**Kick-off: 750 W servo motor with holding brake**

We sell matched drive and motor sets online to small machine builders. They need an AC servo motor with a holding brake, a position encoder and short flying leads. Most returns are motors that were lifted by a lead, so the leads must stand that. Plan for 30,000 a year at a factory cost of about €120.

**Output**
- 750 W at 3,000 rpm: 2.4 N m continuous, 7.1 N m peak, 4,500 rpm top speed.
- Our drive gives 200 V three-phase, 4 A continuous and 13 A peak (rms).
- Shaft load: 392 N across the middle of the shaft end and 147 N along it, for 20,000 hours at rated speed.

**Brake and encoder**
- With the power off, the brake holds 2.4 N m on a stopped shaft. It opens on 24 V DC ±10 %, wired either way round, at no more than 0.6 A.
- The drive reads 20 bits a turn over a 5 V serial pair.

**Fit**
- 80 mm square flange, 70 h7 pilot, four 6 mm holes on a 90 mm circle. Customers drive M5 screws with washers from behind the flange.
- 19 h6 shaft, 35 mm from the mounting face, with a 6 mm key.
- At most 165 mm behind the mounting face, 60 mm from the axis to the top of any cable outlet, and 3.5 kg.
- Leads of at least 150 mm, ending in latching plugs at 4.14 mm pitch: four ways for power, two for the brake, six for the encoder. Each lead takes a 100 N pull.

**Surroundings**
- Machine shops, 0 to 40 °C, coolant spray. IP65, except at the shaft and the plugs.

The maker is a motor plant. Its mould budget allows one moving side core per tool, and final assembly is by hand with simple presses.

## Design

**Torque inside an 80 mm square**

2.4 N m at 3,000 rpm is 2.4 × 314 = 754 W, so the shaft can be the rotor's own and there is no gearing. The hard part is getting the torque, a brake and an encoder into 165 mm, behind a flange whose corners must stay open for M5 screws.

I look first at a winding spread over many slots. Its overlapping ends would stand some 15 mm out at each end of the stack and use up the whole length limit. One coil on each of twelve teeth stands only 6.2 mm high. With eight poles, that is my layout.

A one-piece stator ring would have to be wound by a needle through the slot mouths. Mine are about 1.7 mm wide, and a needle lane takes about 3 mm. So I split the ring into twelve segments and wind each in the open. Each coil has 57 turns of 0.71 mm wire: 22.6 mm² of copper in the 37 mm² or so that paper and clearances leave of a half slot, or 60 %. Undercut tongues lock the segments into a ring.

Four coils in series give 228 turns a phase. At 4,500 rpm the frequency is 300 Hz. With about 0.34 mWb a tooth, a phase gives 2π × 300 × 228 × 0.00034 / √2 = 103 V, or about 180 V between phases with the magnets at 90 °C. That comes to about 0.65 N m an ampere, so 2.4 N m takes 3.7 A. At the peak the iron begins to saturate, and I estimate 12.8 A against the drive's 13 A. That margin is thin; if it goes, the stack must grow and lose turns. At 0 °C the magnets give about a tenth more, 198 V, so top speed needs a drive that weakens the field.

The rotor carries sixteen neodymium magnets in two rows, set 7.5° apart. Twelve slots and eight poles cog 24 times a turn, every 15°, so half of that cancels the main cogging. One punched sheet serves both rows: its key tab stands half the skew off a pole, and the rear pack is the front one turned over. That saves a die. Each magnet weighs 5.3 g and pulls outward with 0.0053 × 471² × 0.018 = 21 N at top speed. Glue and a 0.25 mm glass-fibre band hold them.

**The frame**

Copper loss at 3.7 A is 3 × 3.7² × 1.1 = 45 W with a cold winding and about 60 W at 100 °C, and it has to leave through the frame. The stator is therefore shrunk in, 0.09 mm tight. A steel frame would keep its grip better when hot, but the frame has about 91 cm³ of metal. In steel that is 0.47 kg more, and the motor would pass 3.5 kg. It is aluminium.

A die-cast frame 76 mm long, with 1.5° of draft, would change by 2 mm a side, where the wall behind the hollowed corners is only about 2.2 mm thick. An extrusion has no draft and a far cheaper die, which serves the cost aim. Its section brings the hollowed corners and the tie-bolt ways with it. The flange and the brake housing have hubs, pads and ribs that an extrusion can't give, so those two are die-cast in A380 and turned where they mate.

Four M4 × 90 tie bolts clamp flange, frame and housing together. Separate screws at each joint would double the screws and the tapped holes.

**Side load and thrust**

The front bearing is 20 × 47 × 14 mm and the rear one 15 × 32 × 9, with 109 mm between centres. The 392 N acts 27 mm before the front bearing's centre, so that bearing sees 392 × 136 / 109 = 489 N and the rear one 97 N. With 147 N of thrust and the wave washer's 50 N, the front bearing's equivalent load is about 660 N. Against a catalogue rating of 12.7 kN that gives about 40,000 hours at 3,000 rpm.

The C45 shaft is lightly stressed. Taken as a 15.5 mm bar under the keyway, it sees 16 × 7,100 / (π × 15.5³) = 9.7 MPa at peak torque. The side load bends the 20 mm journal with 392 × 27 / 785 = 13 MPa. Tripled for notches, that is 40 MPa of C45's 250 or so. The standard end and the bearings set its size.

The front bearing locates the rotor and the rear one floats under a wave washer. Forward thrust runs through a shaft shoulder. Rearward thrust has only the inner ring's press fit. At the loose end, 0.0015 mm tight, the pressure is about 3.9 MPa, and 3.9 × 880 mm² × 0.12 gives about 410 N. A shaft circlip would be positive, but it needs about 28 mm of room, and would take the floor of the 30 mm seat that I leave open for a shaft seal. The journal has a gauged band, but smoothing of the surfaces can use up 0.0015 mm. It must go to m5 or take retaining compound.

**A brake that opens either way round**

A permanent-magnet brake is compact, but it opens only with the right polarity. I use springs and a plain coil. Six springs of 37 N press a friction disc between a steel armature and a fixed plate. At a mean radius of 25 mm and the compound's least friction of 0.35, it holds 223 × 2 × 0.025 × 0.35 = 3.9 N m.

The brake sits between rotor and rear bearing. Behind the bearing its dust would share a room with the encoder; here the housing's rear wall and a sealed bearing lie between them.

The coil has 55 Ω and draws 0.44 A. At 26.4 V and 0 °C that rises to about 0.52 A. I estimate its pull at 390 N cold, but only 240 N when hot, at 21.6 V and across the widest gap, against 223 N of spring. The 0.2 mm gap must therefore stay within 0.05 mm, so spacers and armature are ground and the disc is skimmed. The yoke is pressed from iron powder, so its coil groove needs no turning.

**Twenty bits**

A magnet on the shaft end with a sensor chip is cheap, but gives one period a turn, to be split into 1,048,576 steps, and it would sit close to the brake coil. A glass disc with 512 lines needs only 2,048 steps a line. A shim sets the disc 0.3 mm from its fixed slit. The slit lies on the disc's front side, so rearward thrust opens the gap.

**Leads that get pulled**

A crimped steel ring on the power lead bears on a bulkhead inside the outlet cap. A flanged ferrule does the same behind the encoder lead's clamp. Neither pull reaches a contact in the motor; what a plug's own crimps stand is to be worked out. The leads plug in under their covers, and PTFE-covered tails go on into the hot frame. The earth core has slack, so it is the last to go taut.

Cap and cover are glass-filled PBT, each from a mould with one side core. The encoder outlet slopes at 30°, so its two clamp holes don't lie along that core; they are drilled in a jig. Gaskets lie under cap and cover, and feet stop their squeeze at a fifth. O-rings close the two body joints.

**Building it by hand**

The wound segments slide together, the link board is soldered on, and the heated frame goes over them. The rotor gets its core, magnets, brake hub and front bearing, then the flange. The wound frame is guided over the rotor. The brake is held open with 24 V and slid onto its hub in full view, before the housing hides it. The rear bearing, housing and tie bolts follow, then the encoder, leads and covers. The encoder's zero is stored on the test bench and the key is pressed in last.

In service, either lead comes off after its cover is opened. The brake can be reached only after the rear bearing is pulled.

**Against the brief**

- Power and continuous torque: 754 W and 2.4 N m take 3.7 A of the drive's 4 A. Whether the winding stays cool enough at 40 °C is to be tested.
- Peak torque: to be tested; 12.8 A of 13 A. Top speed: not shown; 198 V of 200 V before load when cold. Whether the drive weakens the field is to be asked.
- Shaft loads: bearing fatigue life met, about 40,000 hours against 20,000. Grip under rearward thrust: open until the journal is changed. Grease life: to be tested.
- Brake holding: met, 3.9 N m against 2.4. Current: met, 0.52 A of 0.6 at most. Either polarity: met. Opening at 21.6 V when hot: open. A 10 % spread in spring force would use up the 17 N in hand, so the springs must come down to 32 N, which still hold 3.4 N m; then to be tested.
- Encoder: 512 × 2,048 is 20 bits; accuracy to be tested. The serial pair's controller and line driver aren't in the model yet.
- Flange, shaft and screw access: met, with 70 h7, 19 h6, 6 mm holes on 90 mm, and 5.2 mm from hole centre to frame for a washer's 5.
- Length 149 of 165 mm, outlets 53 of 60 mm from the axis, 3.1 of 3.5 kg: met.
- Leads: met, about 190 and 230 mm of jacket before the bare cores, against 150, and latching 4.14 mm plugs of four, two and six ways. The 100 N pulls: to be tested.
- IP65: to be tested. The cap screws' holes go through the frame wall, and thread locker is their only seal; if it leaks, the gasket must run round them and the screws need sealing washers under their heads.
- Cost: not costed; the €120 is to be checked with quotes. The extruded frame, the shared rotor sheet and the powder-pressed yoke and hub serve it.

With the brake shut, the shaft can still turn about 0.5° each way: 0.05 / 8.5 at the disc's square plus 0.1 / 30.5 at the spacers. That is the price of a disc that slides freely.

design.py (build123d, millimetres) builds the pieces and their assembly, and ends with product, the parts list, where each made piece names the folder of its shop programs. Its other words: bodies: what moves as one, the first standing still; joins: how the copies of a body hold; joints: a tree, each at 0 in the pose drawn; after: joints that move first; stops: copies that meet at the end of a range; springs: their two ends; cables: drawn only; order: each copy with the way it comes from, and how far; show: about six seconds of the product at work; in_place: wound, tied or threaded where it sits; yearly: how many are made in a year; spec: the ratings, loads, sizes and flows of such a product; drives: what moves each axis; tools: tool points with their payload; tolerances: datums, sizes and fits that matter, by piece. Part 1 of 3:

FILE: design.py
"""AC servo motor, 750 W, 3,000 rpm, 80 mm flange, with holding brake, encoder and flying leads.

Round pieces are built about z, which runs from the shaft's tip toward the rear; their +x is the side of the outlets.
Sizes that end in _Y are stations along the motor, from its mounting face.
"""
import functools
import math

from build123d import *


# Standard faces: 80 mm servo flange, pilot 70 h7, shaft 19 h6, key DIN 6885 6 x 6
FLANGE, FLANGE_T, FLANGE_R = 80, 8, 6
AXIS_Z = FLANGE / 2
PILOT_D, PILOT_H = 69.985, 3
MOUNT_PCD, MOUNT_D, MOUNT_SINK = 90, 6, 6.8
SEAL_D, SEAL_Y = 30, 0.5  # empty seat for a 20 x 30 shaft seal, and its floor
THROAT_D = 22.5
SHAFT_D, TIP_Y, STEP_Y = 18.994, -35, -2.5
KEY_W, KEY_L, KEY_CHAMFER = 6, 22, 0.3
KEYWAY_W, KEYWAY_L, KEYWAY_DEPTH = KEY_W - 0.03, 25, 3.5  # P9: the key is pressed in
KEY_ANGLE = 9
END_THREAD, END_DEPTH = 4, 10  # M4 in the tip
CENTRE_D = 5  # a 60 degree centre outside the thread at each end, on which the shaft is turned and ground

# Body
LOBE, LOBE_R, RELIEF_R = 26.6, 4.5, 5  # half width of a flat, its edge radius, and the hollow behind a mounting hole, which takes a washer ISO 7089 M5
RIBS, RIB_FIRST, RIB_PITCH, RIB_DEPTH = 12, 14.4, 0.65, 0.2
FRAME_END_Y, HOUSING_END_Y, COVER_END_Y = 84, 123, 149
FRAME_L, HOUSING_L = FRAME_END_Y - FLANGE_T, HOUSING_END_Y - FRAME_END_Y
TIE_AT, TIE_HOLE, TIE_L = (35.8, 21.5), 4.5, 90  # four M4 tie bolts
NOTCH_W, NOTCH_DEPTH = 8.6, 5
LOCK_WASHER = (7.6, 1.5, 0.9)  # DIN 127 B for M4: diameter, width of section, thickness
CHAMFER, STOCK = 0.4, 0.5  # lead-in on turned edges; machining stock on castings
DRAFT_OUT, DRAFT_IN, BLEND = 1.5, 3, 0.6  # draft on castings; radius in their hollow corners
FRAME_FRONT_D, STATOR_SEAT_D = 74, 75
SPIGOT_L, SPIGOT_PLAY = 3.5, 0.04
CORD, GLAND_W, GLAND_DEPTH = 1, 1.3, 0.78  # O-ring and its groove
GASKET_T, GASKET_GAP, FOOT_PLAY = 1.5, 1.2, 0.2  # free and squeezed; what lies on a gasket has feet that stop on the solid face below

# Bearings, sealed on both sides, with C3 clearance: bore, outside, width, and the inner ring's shoulder
FRONT_BEARING, FRONT_BEARING_Y = (20, 47, 14, 28.6), 2.5
REAR_BEARING, REAR_BEARING_Y = (15, 32, 9, 20.4), 114
JOURNAL_FIT, SHOULDER_BREAK = 0.006, 0.1  # k5; the rear bearing's low shoulder keeps its face
FRONT_SEAT_D = FRONT_BEARING[1] + 0.02  # H7, with retaining compound: the ring neither creeps when hot nor shifts under thrust
SHOULDER_W, RELIEF_DEPTH = 3, 0.3  # the flange touches the outer ring only
CIRCLIP_Y = FRONT_BEARING_Y + FRONT_BEARING[2]
CIRCLIP_T, CIRCLIP_SLOT, CIRCLIP_GROOVE = 1.75, 1.85, 49.5  # DIN 472, 47 mm
CIRCLIP_LUG, CIRCLIP_B, CIRCLIP_HOLE, CIRCLIP_GAP = 6.4, 4.4, 2.5, 7.3
WAVE_OD, WAVE_ID, WAVE_T, WAVE_H = 31.6, 26.4, 0.4, 1.6  # 50 N at this height
WAVE_Y = REAR_BEARING_Y + REAR_BEARING[2]
HUB_END_Y, HUB_R, TROUGH_R, TROUGH_Y, FLANGE_RIBS, FLANGE_RIB_Y = 20, 27.2, 33, 1.5, 8, 8.5  # inside the flange

# Stator: 12 segments, each with 57 turns of 0.71 wire, four in series to a phase, in star; 1.1 ohms a phase.
# With the magnets at 90 C it gives 2.4 N m at 3.7 A and 7.1 N m at 12.8 A, and 180 V between phases at 4,500 rpm
SLOTS, POLES = 12, 8
LAM_T, STACK_L, STACK_Y = 0.5, 42, 26.5
LAMS, STACK_END_Y = round(STACK_L / LAM_T), STACK_Y + STACK_L
STATOR_D, STATOR_BORE = STATOR_SEAT_D + 0.09, 41  # shrunk in with the frame at 140 C; a third of the fit is left at full heat
TOOTH_W, TOOTH_ROOT, YOKE_FACE = 6.4, 22.2, 32.8  # the flanks run between these two distances from the axis
SHOE = (21, 4.7)  # the back corner of the pole shoe
TONGUE_AT, TONGUE_R, TONGUE_OUT, TONGUE_PLAY = 35.8, 0.7, 0.45, 0.02  # its centre lies beyond the joint, so it locks in its socket
CLOCK_PIN, CLOCK_Y, CLOCK_GROOVE = (2.5, 6), 66.5, (1.1, 2.7)  # a dowel in the frame, and the groove on each tooth's back: depth, width
DOWEL_FIT = 0.02
PEG_AT, PEG_D, PEG_L = 33.5, 2, 2
# The insulators' skirts reach into the slots and the liners lie over them: 2.7 of creepage from the winding to the core
SKIRT_T, SKIRT_L, SKIRT_PLAY = 0.8, 2.5, 0.03
END_LAMS, END_LAM_W = round(SKIRT_L / LAM_T), 15.2
LINER_T, LINER_CUFF, LINER_LAP, COIL_CLEAR = 0.2, 2.5, 0.6, 0.3
DRUM_H, INNER_CHEEK_H, OUTER_CHEEK_H, PIN_SEAT_H = 1.2, 4.4, 6.8, 4.5  # the coil stands 3.5 high at the inner cheek and 6.2 at the outer
CHEEK_IN, INNER_CHEEK_W, OUTER_CHEEK_W, OUTER_CHEEK_T = 20.6, 10.6, 17.1, 1
PIN_BLOCK_OUT, PIN_BLOCK_W, PIN_NOTCH_W = 35.3, 12.4, 2
PIN_AT, PIN_D, PIN_L, PIN_FOOT = (34, 3.8), 0.8, 8, 1.2
WIRE_D, TAIL_H = 0.71, 5.2
BOARD_T = 1.6
LINK_OD, LINK_ID, LINK_Y = 72, 38, STACK_END_Y + OUTER_CHEEK_H
PIN_HOLE, PHASE_HOLE = 1.1, 1.4
PHASE_PAD_R, PHASE_ANGLES = 29.5, {"U": -42, "V": -12, "W": 18}

# Rotor
CORE_D, CORE_BORE, CORE_BORE_BAND, KNURL_FIT = 33, 22, 0.03, 0.05  # the punched bores stay within the band each way; the knurl's crests are ground to size
TAB_W, TAB_H, TAB_PLAY = 3, 0.9, 0.1  # each sheet's key, and its play in the shaft's groove
RIDGE_W, RIDGE_H = 0.9, 0.6
MAGNET_CROWN, MAGNET_EDGE, MAGNET_SPAN, MAGNET_L, SKEW = 3.35, 1.2, 41, 20.9, 7.5
BAND_T = 0.25
BALANCE_D, BALANCE_T = 38, 2
COLLAR_D, COLLAR_END_Y = 26, STACK_Y - BALANCE_T
CORE_SEAT_END_Y, NECK_D, WAIST_D = STACK_END_Y + BALANCE_T + 0.5, 19.8, 17
CORE_GROOVE_FLOOR = CORE_BORE / 2 - TAB_H - 0.15
REAR_JOURNAL_END_Y, DOG_D, STUB_Y, STUB_D, STUB_PLAY, SHAFT_END_Y, STUB_THREAD = 123.5, 11.8, 128.1, 8, 0.02, 133.6, 8
DOG_FLAT, DOG_L, DOG_PLAY = 4.3, 2, 0.05  # a flat in line with the keyways, and the tongue of the code disc's hub that lies on it

# Brake: six springs of 37 N on two faces at 25 mm hold 3.9 N m at the disc's least friction of 0.35, and 2.45 N m down to 0.22.
# 1,150 turns of 0.25 wire, 55 ohms, pull 390 N across the gap at 24 V, and 240 N across the widest gap when hot and at 21.6 V.
# Spacers and armature are ground and the disc is skimmed to thickness, which holds the gap within 0.05. Shut, it has 0.5 degrees of play each way
BRAKE_D, BRAKE_PCD, BRAKE_GAP = 68, 61, 0.2
YOKE_Y, YOKE_L, YOKE_BORE, YOKE_PILOT_L, YOKE_PLAY = 95, 17, 18, 1.4, 0.2
COIL_GROOVE, COIL_DEPTH, POTTING_T = (16, 27), 12.5, 0.8
CUP_T, CUP_SUNK, CUP_PLAY, CUP_DRAFT, CUP_NOTCH = 0.85, 0.3, 0.1, 0.6, 3
CUP_L, COIL_INSET = COIL_DEPTH - CUP_SUNK, CUP_PLAY + CUP_T + 0.12
COIL_SOCKET, COIL_SOCKET_MOUTH, COIL_PLUG_HEAD, COIL_PITCH = (4.5, 5.9, 6), (3.3, 4.7, 4.5), 2, 2
LEAD_SLOT_W, LEAD_SLOT_DEPTH = COIL_SOCKET[1] + 0.1, COIL_SOCKET[2] + CUP_SUNK
LEAD_NOTCH_W, LEAD_NOTCH_AT = 7, 27.6  # in armature and plate
ARMATURE_T, ARMATURE_BORE, PLATE_T, PLATE_BORE = 3.8, 19, 2.3, 34
DISC_D, DISC_T, DISC_FACE_ID, DISC_FACE_BAND, DISC_RELIEF, DISC_LEAD = 54, 5, 46, 0.02, 0.3, 0.3
ARMATURE_Y = YOKE_Y - BRAKE_GAP - ARMATURE_T
DISC_Y = ARMATURE_Y - DISC_T
SPACER_D, SPACER_BORE, SPACER_L, GUIDE_PLAY = 5.5, 3.2, YOKE_Y - DISC_Y, 0.1
SQUARE, SQUARE_R, SQUARE_PLAY, SQUARE_LEAD, PUNCH_LAND = 25, 4, 0.1, 0.8, 0.2
DISC_HOLE, DISC_HOLE_R = SQUARE + SQUARE_PLAY, SQUARE_R - 0.5
BRAKE_HUB_Y, BRAKE_HUB_L, BRAKE_HUB_BORE, BRAKE_HUB_FIT = 81.6, 9, 18, 0.015  # the fit puts 95 MPa in the hub's wall; a key backs it
HUB_KEY_W, HUB_KEY_L, HUB_KEY_DEPTHS = 4, 8, (2.5, 1.8)  # DIN 6885 A 4 x 4: depth in the shaft and in the hub
HUB_KEYWAY_W, HUB_KEY_Y = HUB_KEY_W - 0.03, BRAKE_HUB_Y + BRAKE_HUB_L / 2
SPRINGS, SPRING_D, SPRING_WIRE, SPRING_COILS, SPRING_FREE = 6, 4.8, 0.8, 10, 17.9
POCKET_D, POCKET_DEPTH = 5.1, 12
SPRING_L = POCKET_DEPTH + BRAKE_GAP
SPRING_ANGLE, SPACER_ANGLE, YOKE_SCREW_ANGLE = 30, 60, 0
M3_CLEAR, M3_DEPTH = 3.4, 7.5

# Inside the brake housing
HOUSING_DRAFT, CAVITY_DRAFT, CAVITY_R, REAR_WALL = 0.8, 1.4, 35.4, 3
PAD_Z, PAD_REACH, PAD_W = YOKE_Y + YOKE_L - FRAME_END_Y, BRAKE_D / 2 + 0.3, 7  # the brake's pads, and how far out they are faced
REAR_SEAT_D, REAR_SEAT_FLOOR = REAR_BEARING[1] + 0.02, WAVE_Y + WAVE_H - FRAME_END_Y  # the rear bearing floats
BOSS_D, BOSS_H, BOSS_HOLE = 38, 4, 20
TIE_DEPTH, TIE_FLOOR = 11.5, 15.7  # the tie bolts' holes are blind: they end short of the pockets behind them
COVER_SCREW_AT = (34, -19.9)

# Encoder: 512 lines at a pitch of 0.18, each read in 2,048 steps, give 20 bits a turn.
# The fixed slit lies on the lamp's side of the disc, so thrust on the shaft opens their gap; full heat closes it by 0.09
BASE_H, BASE_FLOOR, BASE_WALL, BASE_PLAY, BASE_HOLE = 14.5, 7, 2, 0.2, 14
BASE_D = BOSS_D + 2 * (BASE_WALL + BASE_PLAY)
POST_PCD, POST_ANGLE, POST_D, POST_HOLE = 46.6, 60, 5.8, 2.8
DOWEL, DOWEL_ANGLE, DOWEL_HOLE, DOWEL_SLOT = (2.5, 20), 90, 2.55, 0.4  # two dowels in the housing locate both base and board; the base takes one in a slot
TRACK_R, LAMP_ANGLE, LAMP_D = 14.5, 120, 4.7
CODE_D, CODE_BORE, CODE_T, CODE_Y, CODE_PLAY = 34, 12, 1, 135, 0.2  # the play lets the track be centred on the turning shaft before the glue sets
SLIT, SLIT_GAP, SLIT_PLAY, SLIT_RIM = (5.6, 6, 0.3), 0.3, 0.05, 1.2
SLIT_TOP = CODE_Y - SLIT_GAP - HOUSING_END_Y
SHIM = (8, 4, 0.4)  # chosen from 0.1 to 0.7, to set the gap within 0.05
CODE_HUB_Y, CODE_HUB_L, CODE_SEAT_D, CODE_SEAT_T = 126.5, 10.2, 18, 1.5
CODE_HUB_FLOOR = SHAFT_END_Y + SHIM[2] - CODE_HUB_Y
DOG_Y = CODE_HUB_Y - 0.6
ENCODER_D, ENCODER_HOLE, ENCODER_Y, M25_CLEAR = 54, 9, HOUSING_END_Y + BASE_H, 2.7
SENSOR = (4, 4, 0.9)
SOCKET_AT, SOCKET_L, SOCKET_H, SOCKET_PITCH, SOCKET_PLUG_L = 21, 4.05, 4.25, 1.25, 2  # JST GH: 5 ways for the lead, 2 for the lamp

# Encoder cover and its outlet
COVER_Y = HOUSING_END_Y + GASKET_GAP
COVER_L, COVER_INSET, COVER_WALL, COVER_EDGE, MOULD_DRAFT = COVER_END_Y - COVER_Y, 0.5, 2.2, 1.2, 1
COVER_SEAT, COVER_WELL, FOOT_D = 3.2, 6.4, 5.8  # screw wells in the rear face, and the foot under each
OUTLET_TILT, OUTLET_L, OUTLET_W, CLAMP_L, CLAMP_T = 30, 18, 22, 17, 3
OUTLET_WINDOW_W, OUTLET_WINDOW_H = 12.7, 10.6
CLAMP_SCREW_AT, CLAMP_PILOT, CLAMP_PILOT_DEPTH = (1.5, 8.8), 1.8, 6.4
CLAMP_FOOT_AT, CLAMP_FOOT_D, BUSH_CORNER = (6.8, 9.3), 2.4, 4.8
ENCODER_LEAD_D, JACKET_IN, BUSH_NOSE, BUSH_SQUEEZE = 7, 4, 10, 0.5
FERRULE_BORE, FERRULE_T, FERRULE_L, FERRULE_FLANGE = 6.2, 0.5, 3, 11.5  # crimped on the lead behind the bush; its flange is wider than the clamp's hole

# Power outlet
CAP_Y, CAP_L, CAP_W, CAP_TOP_W, CAP_SIDE_H, CAP_TOP_X, CAP_WALL = 67.5, 32, 37, 29, 5, 53, 2
CAP_PAD_X, CAP_PAD_Y = FLANGE / 2 - 0.3, CAP_Y - CAP_L / 2 - 0.5
CAP_X = CAP_PAD_X + GASKET_GAP
CAP_H = CAP_TOP_X - CAP_X
CAP_SCREW_AT, CAP_NOTCH_W, CAP_SEAT = 14.8, 6.4, 4.5
POWER_LEAD_D, POWER_LEAD_X, CAP_MOUTH_D = 8, 46.2, 8.6
GRIP_W, GRIP_L, GRIP_SEAT, GRIP_SQUEEZE, BULKHEAD_T = 12.5, 5.6, 5, 0.5, 1.8  # rubber block on the lead, and the room that it is squeezed into
GRIP_ROOM_W, GRIP_RIB_T = 16.8, 1.3
CRIMP_BORE, CRIMP_T, CRIMP_L, CRIMP_EARS = 7.2, 0.6, 3, (13.6, 2.8)  # the clamp that anchors the lead, and its size across the ears
CRIMP_Y = CAP_Y - CAP_L / 2 + CAP_WALL + GRIP_SEAT + BULKHEAD_T
WINDOW_Y, WINDOW_AT, WINDOW_L, WINDOW_W, WINDOW_R = 76, -3, 8.4, 14, 2  # for the motor's socket
INLET_SUNK, INLET_H, INLET_MOUTH, INLET_PLAY = 3.3, 3.3, (10.4, 5.8, 5), 0.1  # how far that socket stands below and above the pad
INLET_PLUG, INLET_PITCH, INLET_ROWS = (11, 8, 4.8), 3, (1.5, 3.6)  # its plug's head, and where the phase and the brake cores leave it
EARTH_Y, EARTH_AT = 77, 12.8
LUG_T, LUG_BEND_AT, LUG_BEND, LUG_L, LUG_BARREL = 0.8, 5.3, 60, 6.5, (3.4, 4.8)  # its tongue is bent up
EARTH_WASHER = (6.2, 1.55, 0.8)  # DIN 127 B for M3
PAD_THREADS = [(-CAP_SCREW_AT, CAP_Y - FLANGE_T), (CAP_SCREW_AT, CAP_Y - FLANGE_T), (EARTH_AT, EARTH_Y - FLANGE_T)]

# Plugs: Mini-Universal MATE-N-LOK, 4.14 pitch
PLUG_PITCH, PLUG_RIM, PLUG_BODY_L, PLUG_L, CAVITY_W, CAVITY_L, CONTACT_D = 4.14, 1.5, 15.5, 23.7, 3.2, 7, 2.4
POWER_PLUG = Location((-76.8, -12.7, 12.5), (-165, -74, -73))
BRAKE_PLUG = Location((-69.5, -1.3, 20.8), (-150, -26, -2))
ENCODER_PLUG = Location((-34, -45.5, 14.1), (-147, -66, -21))

UP = (Align.CENTER, Align.CENTER, Align.MIN)


def polar(radius, angle):
    return radius * math.cos(math.radians(angle)), radius * math.sin(math.radians(angle))


def circle_of(diameter, count, first=0):
    """Points evenly spaced on a pitch circle."""
    return [polar(diameter / 2, first + 360 * k / count) for k in range(count)]


def quartered(x, y):
    """A point, and its place on each of the other three flats."""
    return [(x, y), (-y, x), (-x, -y), (y, -x)]


def slope(angle):
    return math.tan(math.radians(angle))


def half_section(points):
    """The face that a round piece is revolved from, through (radius, z) points."""
    with BuildSketch(Plane.XZ) as section:
        with BuildLine():
            Polyline(*points, close=True)
        make_face()
    return section.sketch


def body_outline(inset=0):
    """The body's section: a square with its corners hollowed for the mounting bolts."""
    with BuildSketch() as outline:
        Rectangle(FLANGE - 2 * inset, 2 * (LOBE - inset))
        Rectangle(2 * (LOBE - inset), FLANGE - 2 * inset)
        fillet(outline.vertices().sort_by_distance((0, 0, 0))[:4], RELIEF_R + inset)
        fillet(outline.vertices().sort_by_distance((0, 0, 0))[-8:], LOBE_R - inset)
    return outline.sketch


def drafted(sketch, height, angle):
    """A flat sketch raised along z (a negative height goes down); its sides lean in by the angle."""
    with BuildPart() as block:
        extrude(sketch, amount=abs(height), dir=(0, 0, height))
        sides = [face for face in block.faces() if abs(face.normal_at().Z) < 0.5]
        draft(sides, Plane(sketch.center(), z_dir=(0, 0, height)), angle)
    return block.part


def inside_corners(builder):
    """The sharp hollow edges of a casting or moulding, which its tool rounds."""
    solid, sides, corners = builder.solid(), {}, []
    for face in builder.faces():
        for edge in face.edges():
            sides.setdefault(edge, []).append(face)
    for edge in builder.edges():
        middle = edge @ 0.5
        one, other = sides[edge][0].normal_at(middle), sides[edge][-1].normal_at(middle)
        if one.dot(other) < 0.9 and solid.is_inside(middle + (one - other) * 0.02, 1e-4):
            corners.append(edge)
    return corners


def ring(outer, inner, thickness):
    with BuildPart() as part:
        with BuildSketch():
            Circle(outer / 2)
            Circle(inner / 2, mode=Mode.SUBTRACT)
        extrude(amount=thickness)
    return part.part


def pin_cone(diameter, depth, draft):
    """A core pin that is this wide at z = 0 and narrows toward z = depth, which may be negative."""
    return Solid.make_cone(diameter / 2, diameter / 2 - abs(depth) * slope(draft), abs(depth), Plane.XY if depth > 0 else Plane.YX)


def drilling(diameter, depth, core=None, thread=0, point=140):
    """A blind hole along +z that ends in the drill's point; a tapped one is at the major diameter over its thread."""
    core = core or diameter
    with BuildPart() as hole:
        Cylinder(core / 2, depth, align=UP)
        with Locations((0, 0, depth)):
            Cone(core / 2, 0, core / 2 / slope(point / 2), align=UP)
        if thread:
            Cylinder(diameter / 2, thread, align=UP)
    return hole.part


def tapped(size, thread):
    pitch = {3: 0.5, 4: 0.7}[size]
    return drilling(size, thread + 3 * pitch, size - pitch, thread)


def facing_forward(x, y, z):
    return Location((x, y, z), (180, 0, 0))


# ---------------------------------------------------------------- housing

def spigot_profile(bore, root, way):
    """A spigot for that bore from its root to its tip, with a lead-in and the O-ring's groove."""
    r, middle, tip = (bore - SPIGOT_PLAY) / 2, root + way * (SPIGOT_L - CHAMFER) / 2, root + way * SPIGOT_L
    floor, near, far = bore / 2 - GLAND_DEPTH, middle - way * GLAND_W / 2, middle + way * GLAND_W / 2
    return [(r, root), (r, near), (floor, near), (floor, far), (r, far), (r, tip - way * CHAMFER), (r - CHAMFER, tip)]


@functools.cache
def flange_casting():
    back, spigot_end, hub_end, nose = FLANGE_T + STOCK, FLANGE_T + SPIGOT_L + STOCK, HUB_END_Y + STOCK, -PILOT_H - STOCK
    spigot, pilot, seat = FRAME_FRONT_D / 2 + STOCK, PILOT_D / 2 + STOCK, FRONT_SEAT_D / 2 - 0.3
    floor, lip, throat = FRONT_BEARING_Y - STOCK, SEAL_Y - STOCK, THROAT_D / 2 - STOCK
    with BuildPart() as casting:
        with BuildSketch(Plane.XY.offset(-STOCK)):
            RectangleRounded(FLANGE, FLANGE, FLANGE_R)
        extrude(amount=back + STOCK, taper=DRAFT_OUT)
        revolve(half_section([(0, nose), (pilot - 0.15, nose), (pilot, -STOCK), (spigot + 0.15, back), (spigot, spigot_end), (0, spigot_end)]), Axis.Z)
        with Locations((0, 0, TROUGH_Y)):
            add(pin_cone(2 * HUB_R, hub_end - TROUGH_Y, DRAFT_IN))
        # the trough round the bearing hub, with ribs across it
        depth = spigot_end - TROUGH_Y
        with BuildPart(mode=Mode.SUBTRACT) as trough:
            revolve(half_section([(HUB_R, TROUGH_Y), (TROUGH_R, TROUGH_Y), (TROUGH_R + depth * slope(DRAFT_IN), spigot_end), (HUB_R - depth * slope(DRAFT_IN), spigot_end)]), Axis.Z)
            fillet(trough.edges().group_by(Axis.Z)[0], 1.5)
            with BuildSketch(Plane.XY.offset(TROUGH_Y)):
                with PolarLocations((HUB_R + TROUGH_R) / 2, FLANGE_RIBS):
                    Rectangle(10, 2.8)
            extrude(amount=FLANGE_RIB_Y - TROUGH_Y, taper=DRAFT_IN, mode=Mode.SUBTRACT)
        # seal seat, throat and bearing seat, cored under size
        revolve(half_section([(0, nose), (SEAL_D / 2 - 0.35, nose), (SEAL_D / 2 - 0.65, lip), (throat - 0.1, lip), (throat + 0.1, floor), (seat - 0.7, floor), (seat, hub_end), (0, hub_end)]), Axis.Z, mode=Mode.SUBTRACT)
        with Locations(*[(x, y, back) for x, y in circle_of(MOUNT_PCD, 4, 45)]):
            add(pin_cone(MOUNT_D - 0.6, -back - STOCK, DRAFT_IN), mode=Mode.SUBTRACT)
        with Locations(*[(x, y, back) for x, y in quartered(*TIE_AT)]):
            add(pin_cone(TIE_HOLE - 0.5, -back - STOCK, DRAFT_IN), mode=Mode.SUBTRACT)
        with Locations(*[(x, y, back) for x, y in quartered(TIE_AT[0], -TIE_AT[1])]):  # cores the corners that have no bolt
            add(pin_cone(4.4, -5.5, DRAFT_IN), mode=Mode.SUBTRACT)
        fillet(inside_corners(casting), BLEND)
    return casting.part


def make_front_flange():
    seat, groove, relief = FRONT_SEAT_D / 2, CIRCLIP_GROOVE / 2, FRONT_SEAT_D / 2 - SHOULDER_W
    seal, pilot, spigot_end = SEAL_D / 2, PILOT_D / 2, FLANGE_T + SPIGOT_L
    with BuildPart() as flange:
        add(flange_casting())
        revolve(half_section([
            (THROAT_D / 2, SEAL_Y), (seal, SEAL_Y), (seal, CHAMFER - PILOT_H), (seal + CHAMFER, -PILOT_H),
            (pilot - CHAMFER, -PILOT_H), (pilot, CHAMFER - PILOT_H), (pilot, 0), (FLANGE, 0), (FLANGE, FLANGE_T),
            *spigot_profile(FRAME_FRONT_D, FLANGE_T, 1), (TROUGH_R - 3, spigot_end), (TROUGH_R - 3, HUB_END_Y),
            (seat + CHAMFER, HUB_END_Y), (seat, HUB_END_Y - CHAMFER), (seat, CIRCLIP_Y + CIRCLIP_SLOT), (groove, CIRCLIP_Y + CIRCLIP_SLOT),
            (groove, CIRCLIP_Y), (seat, CIRCLIP_Y), (seat, FRONT_BEARING_Y), (relief, FRONT_BEARING_Y),
            (relief - RELIEF_DEPTH, FRONT_BEARING_Y - RELIEF_DEPTH), (THROAT_D / 2, FRONT_BEARING_Y - RELIEF_DEPTH)]), Axis.Z, mode=Mode.INTERSECT)
        with BuildSketch():  # notches for the heads of the tie bolts
            with PolarLocations(0, 4):
                with Locations((TIE_AT[0] + NOTCH_W / 2, TIE_AT[1])):
                    SlotCenterToCenter(NOTCH_W, NOTCH_W)
        extrude(amount=NOTCH_DEPTH, mode=Mode.SUBTRACT)
        with Locations(*quartered(*TIE_AT)):
            Hole(TIE_HOLE / 2)
        with Locations(*[facing_forward(x, y, 0) for x, y in circle_of(MOUNT_PCD, 4, 45)]):
            CounterSinkHole(MOUNT_D / 2, MOUNT_SINK / 2, counter_sink_angle=90)
    return flange.part


@functools.cache
def frame_profile():
    """The extruded section: a band of fine ribs along each edge of each flat, and a way for each tie bolt."""
    with BuildSketch() as grooves:
        flanks = [(FLANGE / 2 - RIB_DEPTH * (0, 1, 1, 0)[k % 4], RIB_FIRST + k * RIB_PITCH / 4) for k in range(4 * RIBS)]
        Polygon((FLANGE / 2 + 1, RIB_FIRST), (FLANGE / 2 + 1, flanks[-1][1]), *flanks[::-1], align=None)
        mirror(about=Plane.XZ)
    with BuildSketch() as profile:
        add(body_outline())
        with PolarLocations(0, 4):
            add(grooves.sketch, mode=Mode.SUBTRACT)
        Circle(FRAME_FRONT_D / 2 - STOCK, mode=Mode.SUBTRACT)
        with Locations(*quartered(*TIE_AT)):
            Circle(TIE_HOLE / 2, mode=Mode.SUBTRACT)
    return profile.sketch


def make_frame():
    front, seat, shoulder = FRAME_FRONT_D / 2, STATOR_SEAT_D / 2, STACK_Y - FLANGE_T
    with BuildPart() as frame:
        extrude(frame_profile(), amount=FRAME_L)
        revolve(half_section([(0, 0), (front + CHAMFER, 0), (front, 2 * CHAMFER), (front, shoulder), (seat, shoulder),
                              (seat, FRAME_L - 2 * CHAMFER), (seat + CHAMFER, FRAME_L), (0, FRAME_L)]), Axis.Z, mode=Mode.SUBTRACT)
        pad = Plane.YZ.offset(CAP_PAD_X)
        with BuildSketch(pad):  # the ribs are milled away under the outlet cap
            with Locations((0, CAP_PAD_Y - FLANGE_T)):
                Rectangle(2 * LOBE, FRAME_L, align=(Align.CENTER, Align.MIN))
        extrude(amount=1, mode=Mode.SUBTRACT)
        with BuildSketch(pad):  # window for the socket, hole for the stator's dowel, and threads for the cap and the earth
            with Locations((WINDOW_AT, WINDOW_Y - FLANGE_T)):
                RectangleRounded(WINDOW_W, WINDOW_L, WINDOW_R)
            with Locations((0, CLOCK_Y - FLANGE_T)):
                Circle((CLOCK_PIN[0] - DOWEL_FIT) / 2)
            with Locations(*PAD_THREADS):
                Circle(3 / 2)
        extrude(amount=-10, mode=Mode.SUBTRACT)
    return frame.part


def housing_front_cores():
    with BuildPart() as cores:
        with Locations(*[(x, y, -STOCK) for x, y in quartered(TIE_AT[0], -TIE_AT[1])]):
            add(pin_cone(5.6, 26.5, 1.9))
        with Locations(*[(x, y, -STOCK) for x, y in quartered(*TIE_AT)]):  # leads for the tap drill
            add(pin_cone(3.2, 10, 2.5))
    return cores.part


@functools.cache
def housing_casting():
    back, tip, floor, pads = HOUSING_L + STOCK, -SPIGOT_L - STOCK, HOUSING_L - REAR_WALL, PAD_Z - STOCK
    spigot, seat, boss_end = STATOR_SEAT_D / 2 + STOCK, REAR_BEARING[1] / 2 - 0.3, HOUSING_L + BOSS_H + STOCK
    seat_floor = REAR_SEAT_FLOOR - STOCK
    with BuildPart() as casting:
        add(drafted(Pos(Z=-STOCK) * body_outline(), back + STOCK, HOUSING_DRAFT))
        with Locations((0, 0, -STOCK)):
            add(pin_cone(2 * spigot, -SPIGOT_L, DRAFT_IN))
        with Locations((0, 0, back)):
            add(pin_cone(BOSS_D + 2 * STOCK + 0.2, BOSS_H, DRAFT_IN))
        with BuildPart(mode=Mode.SUBTRACT) as cavity:
            with Locations((0, 0, tip)):
                add(pin_cone(2 * CAVITY_R, floor - tip, CAVITY_DRAFT))
            fillet(cavity.edges().group_by(Axis.Z)[-1], 1.5)
            # bearing boss, three pads for the brake with their ribs, and three bosses for the encoder
            with BuildSketch(mode=Mode.PRIVATE) as boss:
                Circle(BOSS_D / 2 + 0.5)
                with PolarLocations(BRAKE_PCD / 2 + PAD_W / 2, 3, YOKE_SCREW_ANGLE):
                    SlotCenterToCenter(PAD_W, PAD_W)
                with PolarLocations(BOSS_D / 2, 3, YOKE_SCREW_ANGLE):
                    Rectangle((BRAKE_PCD - BOSS_D) / 2, 3.2, align=(Align.MIN, Align.CENTER))
                with PolarLocations(POST_PCD / 2 - 3, 3, POST_ANGLE):
                    SlotCenterToCenter(6, 6.6)
                fillet([v for v in boss.vertices() if Vector(v).length < BRAKE_PCD / 2], 1)
            add(drafted(Pos(Z=floor) * boss.sketch, pads - floor, DRAFT_IN), mode=Mode.SUBTRACT)
        revolve(half_section([(0, pads), (seat, pads), (seat - 0.6, seat_floor), (BOSS_HOLE / 2 - 0.4, seat_floor), (BOSS_HOLE / 2 - 0.7, boss_end), (0, boss_end)]), Axis.Z, mode=Mode.SUBTRACT)
        # each corner is cored from the end that has no thread in it
        add(housing_front_cores(), mode=Mode.SUBTRACT)
        with Locations(*[(x, y, back) for x, y in quartered(TIE_AT[0] - 1.2, TIE_AT[1] - 0.6)]):
            add(pin_cone(6.6, TIE_FLOOR - back, 2), mode=Mode.SUBTRACT)
        with Locations(*[(x, y, back) for x, y in quartered(*COVER_SCREW_AT)]):  # leads for the tap drill
            add(pin_cone(2.52, -7, 3.6), mode=Mode.SUBTRACT)
        fillet(inside_corners(casting), BLEND)
    return casting.part


def make_brake_housing():
    seat, boss, boss_end, seat_floor = REAR_SEAT_D / 2, BOSS_D / 2, HOUSING_L + BOSS_H, REAR_SEAT_FLOOR
    with BuildPart() as housing:
        add(housing_casting())
        revolve(half_section([
            (BOSS_HOLE / 2, seat_floor), (BOSS_HOLE / 2, boss_end), (boss - CHAMFER, boss_end), (boss, boss_end - CHAMFER), (boss, HOUSING_L),
            (FLANGE, HOUSING_L), (FLANGE, 0), *spigot_profile(STATOR_SEAT_D, 0, -1), (PAD_REACH, -SPIGOT_L), (PAD_REACH, PAD_Z),
            (seat + CHAMFER, PAD_Z), (seat, PAD_Z + CHAMFER), (seat, seat_floor)]), Axis.Z, mode=Mode.INTERSECT)
        with Locations(*quartered(*TIE_AT)):
            add(tapped(4, TIE_DEPTH), mode=Mode.SUBTRACT)
        with Locations(*[facing_forward(x, y, HOUSING_L) for x, y in quartered(*COVER_SCREW_AT)]):
            add(tapped(3, M3_DEPTH), mode=Mode.SUBTRACT)
        with Locations(*circle_of(BRAKE_PCD, 3, YOKE_SCREW_ANGLE)):
            Hole(M3_CLEAR / 2)
        with Locations(*circle_of(POST_PCD, 3, POST_ANGLE)):
            Hole(2.5 / 2)
        with Locations(*circle_of(POST_PCD, 2, DOWEL_ANGLE)):
            Hole((DOWEL[0] - DOWEL_FIT) / 2)
    return housing.part


# The outlet's sloping face: x runs up the slope, z along the lead
OUTLET = Plane((FLANGE / 2 - COVER_INSET, 0, 0), x_dir=(math.sin(math.radians(OUTLET_TILT)), 0, math.cos(math.radians(OUTLET_TILT))),
               z_dir=(math.cos(math.radians(OUTLET_TILT)), 0, -math.sin(math.radians(OUTLET_TILT))))
OUTLET.origin = OUTLET.origin + OUTLET.x_dir * OUTLET_L / 2
CLAMP_SCREWS = [(CLAMP_SCREW_AT[0], side * CLAMP_SCREW_AT[1]) for side in (-1, 1)]


def cover_room():
    """The inside of the encoder cover, between the four screw towers."""
    depth, tower = COVER_L - COVER_WALL, COVER_WELL + 2 * COVER_WALL - 0.6
    with BuildPart() as room:
        add(drafted(body_outline(COVER_INSET + COVER_WALL), depth, MOULD_DRAFT))
        with Locations(*[(x, y, depth) for x, y in quartered(*COVER_SCREW_AT)]):
            add(pin_cone(tower + 2 * depth * slope(MOULD_DRAFT), -depth, MOULD_DRAFT), mode=Mode.SUBTRACT)
    return room.part


def outlet_window(length=14):
    """The way through the boss, from the cover's wall outward."""
    with BuildPart() as window:
        with BuildSketch(Plane.YZ.offset(FLANGE / 2 - COVER_INSET - COVER_WALL - 1)):
            with Locations((0, OUTLET.origin.Z)):
                RectangleRounded(OUTLET_WINDOW_W, OUTLET_WINDOW_H, 1.5)
        extrude(amount=length, taper=-MOULD_DRAFT)
    return window.part


def cover_wells():
    with BuildPart() as wells:
        depth, through = COVER_L - COVER_SEAT, COVER_L + GASKET_GAP
        with Locations(*[(x, y, COVER_L) for x, y in quartered(*COVER_SCREW_AT)]):
            add(pin_cone(COVER_WELL + 2 * depth * slope(0.6), -depth, 0.6))
            add(pin_cone(M3_CLEAR + 2 * through * slope(MOULD_DRAFT), -through, MOULD_DRAFT))
    return wells.part


@functools.cache
def cover_moulding():
    crest = OUTLET.origin + OUTLET.x_dir * OUTLET_L / 2
    with BuildPart() as cover:
        add(drafted(body_outline(COVER_INSET), COVER_L, MOULD_DRAFT))
        fillet(cover.edges().group_by(Axis.Z)[-1], COVER_EDGE)
        with BuildPart():  # the outlet's boss
            with BuildSketch():
                with Locations((FLANGE / 2 + 5, 0)):
                    Rectangle(15, OUTLET_W + 0.6)
            extrude(amount=COVER_L - COVER_EDGE, taper=MOULD_DRAFT)
            with Locations(OUTLET):
                Box(OUTLET_L + 4, 2 * OUTLET_W, 20, align=(Align.CENTER, Align.CENTER, Align.MAX), mode=Mode.INTERSECT)
            split(bisect_by=Plane(crest, z_dir=OUTLET.x_dir), keep=Keep.BOTTOM)
            with BuildSketch(Plane.XY.offset(crest.Z)):  # cored from the rear, between two gussets
                with Locations((crest.X, 0)):
                    Rectangle(30, OUTLET_WINDOW_W + 1)
            extrude(amount=COVER_L, taper=-MOULD_DRAFT, mode=Mode.SUBTRACT)
        add([cover_room(), cover_wells(), outlet_window()], mode=Mode.SUBTRACT)
        fillet(inside_corners(cover), BLEND)
        with Locations(*quartered(*COVER_SCREW_AT)):  # feet
            add(pin_cone(FOOT_D, -GASKET_GAP, DRAFT_IN))
        add(cover_wells(), mode=Mode.SUBTRACT)
    return cover.part


def make_encoder_cover():
    with BuildPart() as cover:
        add(cover_moulding())
        with Locations(*[OUTLET.location * facing_forward(x, y, 0) for x, y in CLAMP_SCREWS]):
            add(drilling(CLAMP_PILOT, CLAMP_PILOT_DEPTH, point=118), mode=Mode.SUBTRACT)
    return cover.part


def clamp_holes():
    with BuildPart() as holes:
        add(pin_cone(BUSH_NOSE, CLAMP_T, 4))
        with Locations(*CLAMP_SCREWS):
            add(pin_cone(2.5, CLAMP_T, MOULD_DRAFT))
    return holes.part


def make_encoder_clamp():
    with BuildPart() as clamp:
        with BuildSketch():
            RectangleRounded(CLAMP_L, OUTLET_W, 1.5)
        extrude(amount=CLAMP_T, taper=MOULD_DRAFT)
        fillet(clamp.edges().group_by(Axis.Z)[-1], 0.4)
        add(clamp_holes(), mode=Mode.SUBTRACT)
        with GridLocations(2 * CLAMP_FOOT_AT[0], 2 * CLAMP_FOOT_AT[1], 2, 2):  # feet
            add(pin_cone(CLAMP_FOOT_D, -GASKET_GAP, DRAFT_IN))
    return clamp.part


def make_encoder_bush():  # its foot seals the outlet, and the clamp's tapered hole closes its nose on the lead
    with BuildPart() as bush:
        with BuildSketch() as foot:
            Rectangle(CLAMP_L - 0.4, OUTLET_W - 0.4)
            chamfer(foot.vertices(), BUSH_CORNER)
            with Locations(*CLAMP_SCREWS):
                Circle(2.4 / 2, mode=Mode.SUBTRACT)
        extrude(amount=GASKET_T)
        add(pin_cone(BUSH_NOSE + BUSH_SQUEEZE, GASKET_GAP + CLAMP_T, MOULD_DRAFT))
        Hole(ENCODER_LEAD_D / 2)
    return bush.part


def make_encoder_ferrule():  # crimped 0.4 into the jacket, it anchors the lead: a pull presses its flange on the bush's foot, and that on the clamp
    with BuildPart() as ferrule:
        Cylinder(FERRULE_FLANGE / 2, FERRULE_T, align=UP)
        Cylinder(FERRULE_BORE / 2 + FERRULE_T, FERRULE_L, align=UP)
        Hole(FERRULE_BORE / 2)
    return ferrule.part


def make_cover_gasket():
    with BuildPart() as gasket:
        with BuildSketch():
            add(body_outline(COVER_INSET + 0.1))
            Circle(CAVITY_R - 1, mode=Mode.SUBTRACT)
            with Locations(*quartered(*COVER_SCREW_AT)):
                Circle(FOOT_D / 2 + FOOT_PLAY, mode=Mode.SUBTRACT)
        extrude(amount=GASKET_T)
    return gasket.part


# The cap and what lies under it are built on their base: x across the motor, y toward its rear, z outward

def cap_block(inset):
    """The cap's outside, or with an inset the room in it: a drafted block with bevelled shoulders."""
    half, top, height = CAP_W / 2 - inset, CAP_TOP_W / 2 - inset / 2, CAP_H - inset
    with BuildPart() as block:
        with BuildSketch():
            RectangleRounded(2 * half, CAP_L - 2 * inset, 2 - inset / 2)
        extrude(amount=height, taper=1.5)
        with BuildSketch(Plane.XZ):
            Polygon((half, CAP_SIDE_H - inset / 3), (half, height), (top, height), align=None)
            mirror(about=Plane.YZ)
        extrude(amount=CAP_L, both=True, mode=Mode.SUBTRACT)
    return block.part


def cap_notches(grow=0):
    with BuildSketch() as notches:
        with PolarLocations(CAP_SCREW_AT + CAP_NOTCH_W, 2):
            SlotCenterToCenter(2 * CAP_NOTCH_W, CAP_NOTCH_W + 2 * grow)
    return notches.sketch


def cap_room():
    with BuildPart() as room:
        add(cap_block(CAP_WALL))
        extrude(cap_notches(CAP_WALL - 0.4), amount=CAP_H, taper=-MOULD_DRAFT, mode=Mode.SUBTRACT)
        with BuildPart(mode=Mode.SUBTRACT):  # a slotted bulkhead takes the pull of the lead's clamp; two ribs brace it and box the rubber block in
            with BuildSketch(Plane.XY.offset(CAP_H - CAP_WALL)):
                with Locations((0, CRIMP_Y - CAP_Y)):
                    with GridLocations(CAP_W + CAP_MOUTH_D, 0, 2, 1):
                        Rectangle(CAP_W, BULKHEAD_T, align=(Align.CENTER, Align.MAX))
                    with GridLocations(GRIP_ROOM_W + GRIP_RIB_T, 0, 2, 1):
                        Rectangle(GRIP_RIB_T, BULKHEAD_T + GRIP_SEAT + CAP_WALL, align=(Align.CENTER, Align.MAX))
            extrude(amount=CAP_WALL + 1 - CAP_H, taper=MOULD_DRAFT)
    return room.part


CAP_MOUTH = Plane((0, -CAP_L / 2, POWER_LEAD_X - CAP_X), z_dir=(0, 1, 0))


def cap_mouth():
    with BuildPart() as mouth:
        with Locations(CAP_MOUTH):
            add(pin_cone(CAP_MOUTH_D, CAP_WALL + 1, MOULD_DRAFT))
    return mouth.part


def cap_screw_holes():
    with BuildPart() as holes:
        with PolarLocations(CAP_SCREW_AT, 2):
            add(Pos(Z=-GASKET_GAP) * pin_cone(M3_CLEAR + 0.2, GASKET_GAP + CAP_SEAT, MOULD_DRAFT))
    return holes.part


def make_outlet_cap():
    with BuildPart() as cap:
        add(cap_block(0))
        extrude(Pos(Z=CAP_SEAT) * cap_notches(), amount=CAP_H, taper=-MOULD_DRAFT, mode=Mode.SUBTRACT)
        add([cap_room(), cap_mouth(), cap_screw_holes()], mode=Mode.SUBTRACT)
        fillet(inside_corners(cap), BLEND)
        with PolarLocations(CAP_SCREW_AT, 2):  # feet
            add(pin_cone(FOOT_D, -GASKET_GAP, DRAFT_IN))
        add(cap_screw_holes(), mode=Mode.SUBTRACT)
    return cap.part


def make_lead_grip():  # squeezed between the cap's front wall and its bulkhead, it closes on the power lead and seals the mouth
    with BuildPart() as grip:
        with BuildSketch():
            RectangleRounded(GRIP_W, CAP_H - CAP_WALL + GRIP_SQUEEZE, 1, align=(Align.CENTER, Align.MIN))
            with Locations((0, POWER_LEAD_X - CAP_X)):
                Circle((POWER_LEAD_D - GRIP_SQUEEZE) / 2, mode=Mode.SUBTRACT)
        extrude(amount=GRIP_L)
    return grip.part


def make_power_lead_clamp():  # pinching its ears draws it 0.4 into the jacket all round
    with BuildPart() as clamp:
        with BuildSketch():
            Circle(CRIMP_BORE / 2 + CRIMP_T)
            RectangleRounded(*CRIMP_EARS, 1.2)
            Circle(CRIMP_BORE / 2, mode=Mode.SUBTRACT)
            RectangleRounded(*[size - 2 * CRIMP_T for size in CRIMP_EARS], 1.2 - CRIMP_T, mode=Mode.SUBTRACT)
        extrude(amount=CRIMP_L)
    return clamp.part


def make_cap_gasket():
    with BuildPart() as gasket:
        with BuildSketch():
            RectangleRounded(CAP_W, CAP_L, 2)
            with BuildSketch(mode=Mode.SUBTRACT) as window:  # clears the socket and the earth lug
                front, rear = WINDOW_Y - CAP_Y - WINDOW_L / 2 - 0.3, CAP_L / 2 - 3.1
                left, right, ear = WINDOW_AT - WINDOW_W / 2 - 1.3, WINDOW_AT + WINDOW_W / 2 + 1.3, EARTH_AT + 3.4
                Polygon((left, front), (right, front), (ear, front + 2), (ear, rear), (left, rear), align=None)
                fillet(window.vertices(), 1.5)
            with Locations((0, CLOCK_Y - CAP_Y)):
                Circle(CLOCK_PIN[0] / 2 + 0.5, mode=Mode.SUBTRACT)
            with PolarLocations(CAP_SCREW_AT + FOOT_D / 2, 2):  # it passes inside the cap's feet
                SlotCenterToCenter(FOOT_D, FOOT_D + 2 * FOOT_PLAY, mode=Mode.SUBTRACT)
        extrude(amount=GASKET_T)
    return gasket.part


def keyed_mouth(width, length):
    """The section that a plug and its socket share: one corner is cut off, so they mate one way round."""
    with BuildSketch() as mouth:
        Rectangle(width, length)
        chamfer(mouth.vertices().group_by(Axis.X)[0].sort_by(Axis.Y)[0], min(width, length) / 4)
    return mouth.sketch


def make_motor_socket():  # sits in the frame's window; its five tails leave the underside
    width, length, corner = WINDOW_W - 2 * INLET_PLAY, WINDOW_L - 2 * INLET_PLAY, WINDOW_R - INLET_PLAY
    with BuildPart() as socket:
        with BuildSketch(Plane.XY.offset(-INLET_SUNK)):
            RectangleRounded(width, length, corner)
        extrude(amount=INLET_SUNK + INLET_H)
        with BuildSketch():
            RectangleRounded(width + 2, length, corner)
        extrude(amount=1)
        extrude(Pos(Z=INLET_H) * keyed_mouth(*INLET_MOUTH[:2]), amount=-INLET_MOUTH[2], mode=Mode.SUBTRACT)
    return socket.part


def make_motor_plug():  # its cores leave toward the lead
    with BuildPart() as plug:
        with Locations((0, 0, INLET_H)):
            Box(*INLET_PLUG, align=UP)
        chamfer(plug.edges().group_by(Axis.Z)[-1], 0.4)
        extrude(Pos(Z=INLET_H) * keyed_mouth(*INLET_MOUTH[:2]), amount=-INLET_MOUTH[2])
    return plug.part


# ---------------------------------------------------------------- stator

HALF_PITCH = 180 / SLOTS


def both_sides(side):
    """An outline that is the same on both sides of the tooth's middle."""
    return [*[(x, -y) for x, y in side], *side[::-1]]


def tooth_face(side):
    """A sheet of the stator with that side: cut to the stator's bore and back, with the insulator's peg hole and the dowel's groove."""
    with BuildSketch() as flat:
        Polygon(*both_sides(side), align=None)
        Circle(STATOR_D / 2, mode=Mode.INTERSECT)
        Circle(STATOR_BORE / 2, mode=Mode.SUBTRACT)
        with Locations((PEG_AT, 0)):
            Circle(PEG_D / 2, mode=Mode.SUBTRACT)
        with Locations((STATOR_D / 2, 0)):
            RectangleRounded(2 * CLOCK_GROOVE[0], CLOCK_GROOVE[1], 0.25, mode=Mode.SUBTRACT)
    return flat.sketch


SLOT_SIDE = [SHOE, (TOOTH_ROOT, TOOTH_W / 2), (YOKE_FACE, TOOTH_W / 2)]


def set_back(by):
    """The slot's side at the ends of the stack, where it makes room for a skirt this thick."""
    tip = SHOE[1] - 1.35 * by
    return [(STATOR_BORE / 2 - 2, tip), (SHOE[0] - 0.2 * by, tip), (TOOTH_ROOT - by / 2, TOOTH_W / 2 - by), (YOKE_FACE + by, TOOTH_W / 2 - by)]

def make_stator_lamination():
    """One tooth with its share of the yoke; a tongue on one side slides into the next segment's socket and holds the ring shut."""
    with BuildPart() as lamination:
        with BuildSketch():
            add(tooth_face([(STATOR_BORE / 2 - 2, SHOE[1] - 0.5), *SLOT_SIDE, (YOKE_FACE, YOKE_FACE * slope(HALF_PITCH)), polar(STATOR_D, HALF_PITCH)]))
            with Locations(Rot(Z=HALF_PITCH) * Pos(TONGUE_AT, TONGUE_OUT)):
                Circle(TONGUE_R - TONGUE_PLAY)
            with Locations(Rot(Z=-HALF_PITCH) * Pos(TONGUE_AT, TONGUE_OUT)):
                Circle(TONGUE_R, mode=Mode.SUBTRACT)
        extrude(amount=LAM_T)
    return lamination.part


def make_stator_end_lamination():
    """The narrower sheet at each end of a stack, which the insulator's skirts enclose; the neighbour's tongue passes beside it."""
    back = SKIRT_T + SKIRT_PLAY
    with BuildPart() as lamination:
        extrude(tooth_face([*set_back(back), (YOKE_FACE + back, END_LAM_W / 2), (STATOR_D, END_LAM_W / 2)]), amount=LAM_T)
    return lamination.part


COIL_FROM, COIL_TO, COIL_CORE = TOOTH_ROOT + LINER_T, YOKE_FACE - LINER_T, TOOTH_W / 2 + LINER_T
PINS = [(PIN_AT[0], side * PIN_AT[1]) for side in (-1, 1)]


def make_tooth_insulator():
    """Caps one end of a tooth: a drum between two cheeks that stand above the coil, a skirt into each slot, a peg, and seats for two pins and the link board."""
    wing = OUTER_CHEEK_W / 2
    with BuildPart() as insulator:
        with BuildSketch(Plane.YZ.offset(COIL_FROM - 0.3)) as drum:
            Rectangle(2 * COIL_CORE, DRUM_H, align=(Align.CENTER, Align.MIN))
            fillet(drum.vertices().group_by(Axis.Y)[-1], DRUM_H - 0.2)
        extrude(amount=YOKE_FACE - COIL_FROM + 0.6)
        with BuildSketch(mode=Mode.PRIVATE) as inner:
            Rectangle(COIL_FROM, INNER_CHEEK_W, align=(Align.MIN, Align.CENTER))
            Circle(CHEEK_IN, mode=Mode.SUBTRACT)
        add(drafted(inner.sketch, INNER_CHEEK_H, MOULD_DRAFT))
        with BuildSketch():
            with Locations((YOKE_FACE, 0)):
                Rectangle(OUTER_CHEEK_T, OUTER_CHEEK_W, align=(Align.MIN, Align.CENTER))
                Rectangle(PIN_BLOCK_OUT - YOKE_FACE, PIN_BLOCK_W, align=(Align.MIN, Align.CENTER))
        extrude(amount=OUTER_CHEEK_H, taper=0.6)
        with BuildSketch():
            Polygon(*set_back(SKIRT_T), (YOKE_FACE + SKIRT_T, wing), (YOKE_FACE, wing), *SLOT_SIDE[::-1], (STATOR_BORE / 2 - 2, SHOE[1]), align=None)
            mirror(about=Plane.XZ)
            Circle(CHEEK_IN, mode=Mode.SUBTRACT)
        extrude(amount=-SKIRT_L)
        with Locations((PEG_AT, 0)):
            add(pin_cone(PEG_D - 0.06, -PEG_L, 2))
        with Locations(*[(x, y, PIN_SEAT_H) for x, y in PINS]):  # the coil's tails reach the pins through two notches
            Box(2 * PIN_NOTCH_W, PIN_NOTCH_W, OUTER_CHEEK_H, align=UP, mode=Mode.SUBTRACT)
        with Locations(*[(x, y, PIN_FOOT) for x, y in PINS]):
            Cylinder(PIN_D / 2 - 0.003, PIN_SEAT_H, align=UP, mode=Mode.SUBTRACT)
    return insulator.part


def folded(points, thickness):
    """The outline of a sheet whose one face runs through the points; its thickness lies to the left."""
    points = [Vector(p) for p in points]
    lefts = [Vector(0, 0, 1).cross(b - a).normalized() for a, b in zip(points, points[1:])]
    mitres = [(a + b) / (1 + a.dot(b)) for a, b in zip([lefts[0], *lefts], [*lefts, lefts[-1]])]
    return points + [p + mitre * thickness for p, mitre in zip(points, mitres)][::-1]


def make_slot_liner():
    """Lines shoe, tooth and yoke, then folds over the coil and tucks under its own edge; yoke leg and flap stand out at both ends and part the phases."""
    def beside_middle(x, gap):
        return x, x * slope(HALF_PITCH) - gap

    near, tucked, edge = COIL_CLEAR - LINER_T - 0.02, COIL_CLEAR, COIL_FROM - 0.5
    with BuildPart() as liner:
        with BuildSketch() as section:
            Polygon(*folded([beside_middle(edge, near), beside_middle(SHOE[0], near), *SLOT_SIDE, beside_middle(YOKE_FACE, near),
                             beside_middle(edge + 0.4, near), beside_middle(edge + 0.1, tucked), beside_middle(edge - LINER_LAP, tucked)], LINER_T), align=None)
        extrude(amount=STACK_L / 2, both=True)
        with BuildSketch():
            add(section.sketch)
            with Locations((COIL_FROM + 0.1, COIL_CORE + 0.1)):
                Rectangle(YOKE_FACE, YOKE_FACE, align=Align.MIN, mode=Mode.INTERSECT)
        extrude(amount=STACK_L / 2 + LINER_CUFF, both=True)
    return liner.part


def make_stator_coil():
    """Wound on the tooth until it fills its half of each slot, so it thickens outward; two tails run to the pins."""
    length = STACK_L + 2 * DRUM_H
    with BuildPart() as coil:
        for x in (COIL_FROM, COIL_TO):
            build = x * slope(HALF_PITCH) - COIL_CLEAR - COIL_CORE
            with BuildSketch(Plane.YZ.offset(x)):
                RectangleRounded(2 * (COIL_CORE + build), length + 2 * build, DRUM_H - 0.2 + build)
        loft()
        with BuildSketch(Plane.YZ):
            RectangleRounded(2 * COIL_CORE, length, DRUM_H - 0.2)
        extrude(amount=STATOR_D, mode=Mode.SUBTRACT)
        with BuildSketch(Plane.YZ.offset(COIL_TO - 1)):
            with Locations(*[(y, STACK_L / 2 + TAIL_H) for _, y in PINS]):
                Circle(WIRE_D / 2)
        extrude(amount=PIN_AT[0] - PIN_D / 2 - COIL_TO + 1)
    return coil.part


def make_terminal_pin():
    with BuildPart() as pin:
        Cylinder(PIN_D / 2, PIN_L, align=UP)
        chamfer(pin.edges().group_by(Axis.Z)[-1], 0.3)  # its point finds the link board's hole
    return pin.part


def make_dowel(diameter, length):
    """ISO 2338."""
    with BuildPart() as dowel:
        Cylinder(diameter / 2, length, align=UP)
        chamfer(dowel.edges().filter_by(GeomType.CIRCLE), diameter / 10)
    return dowel.part


def pin_places():
    """The two pins of each coil, seen along the axis; the first coil lies one pitch before +x."""
    return [[tuple(Vector(x, y).rotate(Axis.Z, 2 * HALF_PITCH * (k - 1)))[:2] for x, y in PINS] for k in range(SLOTS)]


def make_link_board():
    with BuildPart() as board:
        with BuildSketch():
            Circle(LINK_OD / 2)
            Circle(LINK_ID / 2, mode=Mode.SUBTRACT)
            with Locations(*[pin for pair in pin_places() for pin in pair]):
                Circle(PIN_HOLE / 2, mode=Mode.SUBTRACT)
            with Locations(*[polar(PHASE_PAD_R, angle) for angle in PHASE_ANGLES.values()]):
                Circle(PHASE_HOLE / 2, mode=Mode.SUBTRACT)
        extrude(amount=BOARD_T)
    return board.part


# ---------------------------------------------------------------- rotor

def shaft_steps():
    """Diameter and rear end of each step, from the tip."""
    return [(SHAFT_D, STEP_Y), (FRONT_BEARING[0] + JOURNAL_FIT, CIRCLIP_Y), (COLLAR_D, COLLAR_END_Y), (CORE_BORE + KNURL_FIT, CORE_SEAT_END_Y),
            (NECK_D, BRAKE_HUB_Y), (BRAKE_HUB_BORE + BRAKE_HUB_FIT, BRAKE_HUB_Y + BRAKE_HUB_L + 0.5), (WAIST_D, REAR_BEARING_Y),
            (REAR_BEARING[0] + JOURNAL_FIT, REAR_JOURNAL_END_Y), (DOG_D, STUB_Y), (STUB_D - STUB_PLAY, SHAFT_END_Y)]


def shaft_profile(steps):
    """(radius, z) from the tip to the rear end, with a chamfer on each outer corner; a low step is all chamfer."""
    points, before, start = [], 0, TIP_Y
    for (diameter, end), (after, _) in zip(steps, [*steps[1:], (0, 0)]):
        r = diameter / 2
        rise, fall = [step if step < 2 * CHAMFER else CHAMFER for step in (r - before / 2, r - after / 2)]
        fall = SHOULDER_BREAK if end == REAR_BEARING_Y else fall
        points += [(r - rise, start), (r, start + rise)] if rise > 0 else [(r, start)]
        points += [(r, end - fall), (r - fall, end)] if fall > 0 else [(r, end)]
        before, start = diameter, end
    return [p for p, q in zip(points, [*points[1:], (0, 0)]) if math.dist(p, q) > 1e-6]


def make_shaft():
    with BuildPart() as shaft:
        revolve(half_section([(0, TIP_Y), *shaft_profile(shaft_steps()), (0, SHAFT_END_Y)]), Axis.Z)
        with BuildSketch(Plane.YZ.offset(SHAFT_D / 2 - KEYWAY_DEPTH)):
            with Locations((0, TIP_Y)):
                SlotCenterToCenter(2 * KEYWAY_L, KEYWAY_W, rotation=90)
        extrude(amount=KEY_W, mode=Mode.SUBTRACT)
        with BuildSketch(Plane.YZ.offset(CORE_GROOVE_FLOOR)):  # for the rotor core's tabs, open to the rear
            with Locations((0, (STACK_Y + CORE_SEAT_END_Y) / 2)):
                SlotCenterToCenter(CORE_SEAT_END_Y - STACK_Y, TAB_W + TAB_PLAY, rotation=90)
        extrude(amount=KEY_W, mode=Mode.SUBTRACT)
        with BuildSketch(Plane.YZ.offset(BRAKE_HUB_BORE / 2 - HUB_KEY_DEPTHS[0])):  # for the brake hub's key
            with Locations((0, HUB_KEY_Y)):
                SlotCenterToCenter(HUB_KEY_L - HUB_KEY_W, HUB_KEYWAY_W, rotation=90)
        extrude(amount=KEY_W, mode=Mode.SUBTRACT)
        with Locations((DOG_FLAT, 0, DOG_Y)):  # for the tongue of the code disc's hub
            Box(DOG_D, DOG_D, SHAFT_END_Y - DOG_Y, align=(Align.MIN, Align.CENTER, Align.MIN), mode=Mode.SUBTRACT)
        for end, size, thread in ((Pos(Z=TIP_Y), END_THREAD, END_DEPTH), (facing_forward(0, 0, SHAFT_END_Y), 3, STUB_THREAD)):
            with Locations(end):
                add(tapped(size, thread), mode=Mode.SUBTRACT)
                Cone(CENTRE_D / 2, 0, CENTRE_D / 2 / slope(30), align=UP, mode=Mode.SUBTRACT)
    return shaft.part


def make_key():
    with BuildPart() as key:
        Box(KEY_W, KEY_W, KEY_L, align=(Align.MIN, Align.CENTER, Align.MAX))
        chamfer(key.edges(), KEY_CHAMFER)
    return key.part


def make_hub_key():
    with BuildPart() as key:
        with BuildSketch(Plane.YZ):
            SlotOverall(HUB_KEY_L, HUB_KEY_W, rotation=90)
        extrude(amount=HUB_KEY_W)
        chamfer(key.edges().group_by(Axis.X)[0] + key.edges().group_by(Axis.X)[-1], 0.2)
    return key.part


def make_rotor_lamination():  # ridges space the magnets; the tab stands half the skew off a pole, so the rear pack is the front one turned over
    with BuildPart() as lamination:
        with BuildSketch():
            Circle(CORE_D / 2)
            with PolarLocations(CORE_D / 2, POLES, 180 / POLES - SKEW / 2):
                RectangleRounded(2 * RIDGE_H, RIDGE_W, 0.25)
            Circle(CORE_BORE / 2, mode=Mode.SUBTRACT)
            with Locations((CORE_BORE / 2, 0)):
                RectangleRounded(2 * TAB_H, TAB_W, 0.25)
        extrude(amount=LAM_T)
    return lamination.part


def make_magnet():  # crowned, for a sine wave in the gap
    seat, half = CORE_D / 2 + 0.03, MAGNET_SPAN / 2
    with BuildPart() as magnet:
        with BuildSketch():
            with BuildLine():
                inner = ThreePointArc(polar(seat, -half), (seat, 0), polar(seat, half))
                outer = ThreePointArc(polar(seat + MAGNET_EDGE, -half), (CORE_D / 2 + MAGNET_CROWN, 0), polar(seat + MAGNET_EDGE, half))
                Line(inner @ 0, outer @ 0)
                Line(inner @ 1, outer @ 1)
            make_face()
        extrude(amount=MAGNET_L)
    return magnet.part


def make_magnet_band():
    bore = CORE_D + 2 * MAGNET_CROWN
    return ring(bore + 2 * BAND_T, bore, STACK_L)


def make_balance_ring():  # metal is drilled from these to balance the rotor
    return ring(BALANCE_D, CORE_BORE, BALANCE_T)


def make_inner_ring(bearing):
    return ring(bearing[3], bearing[0], bearing[2])
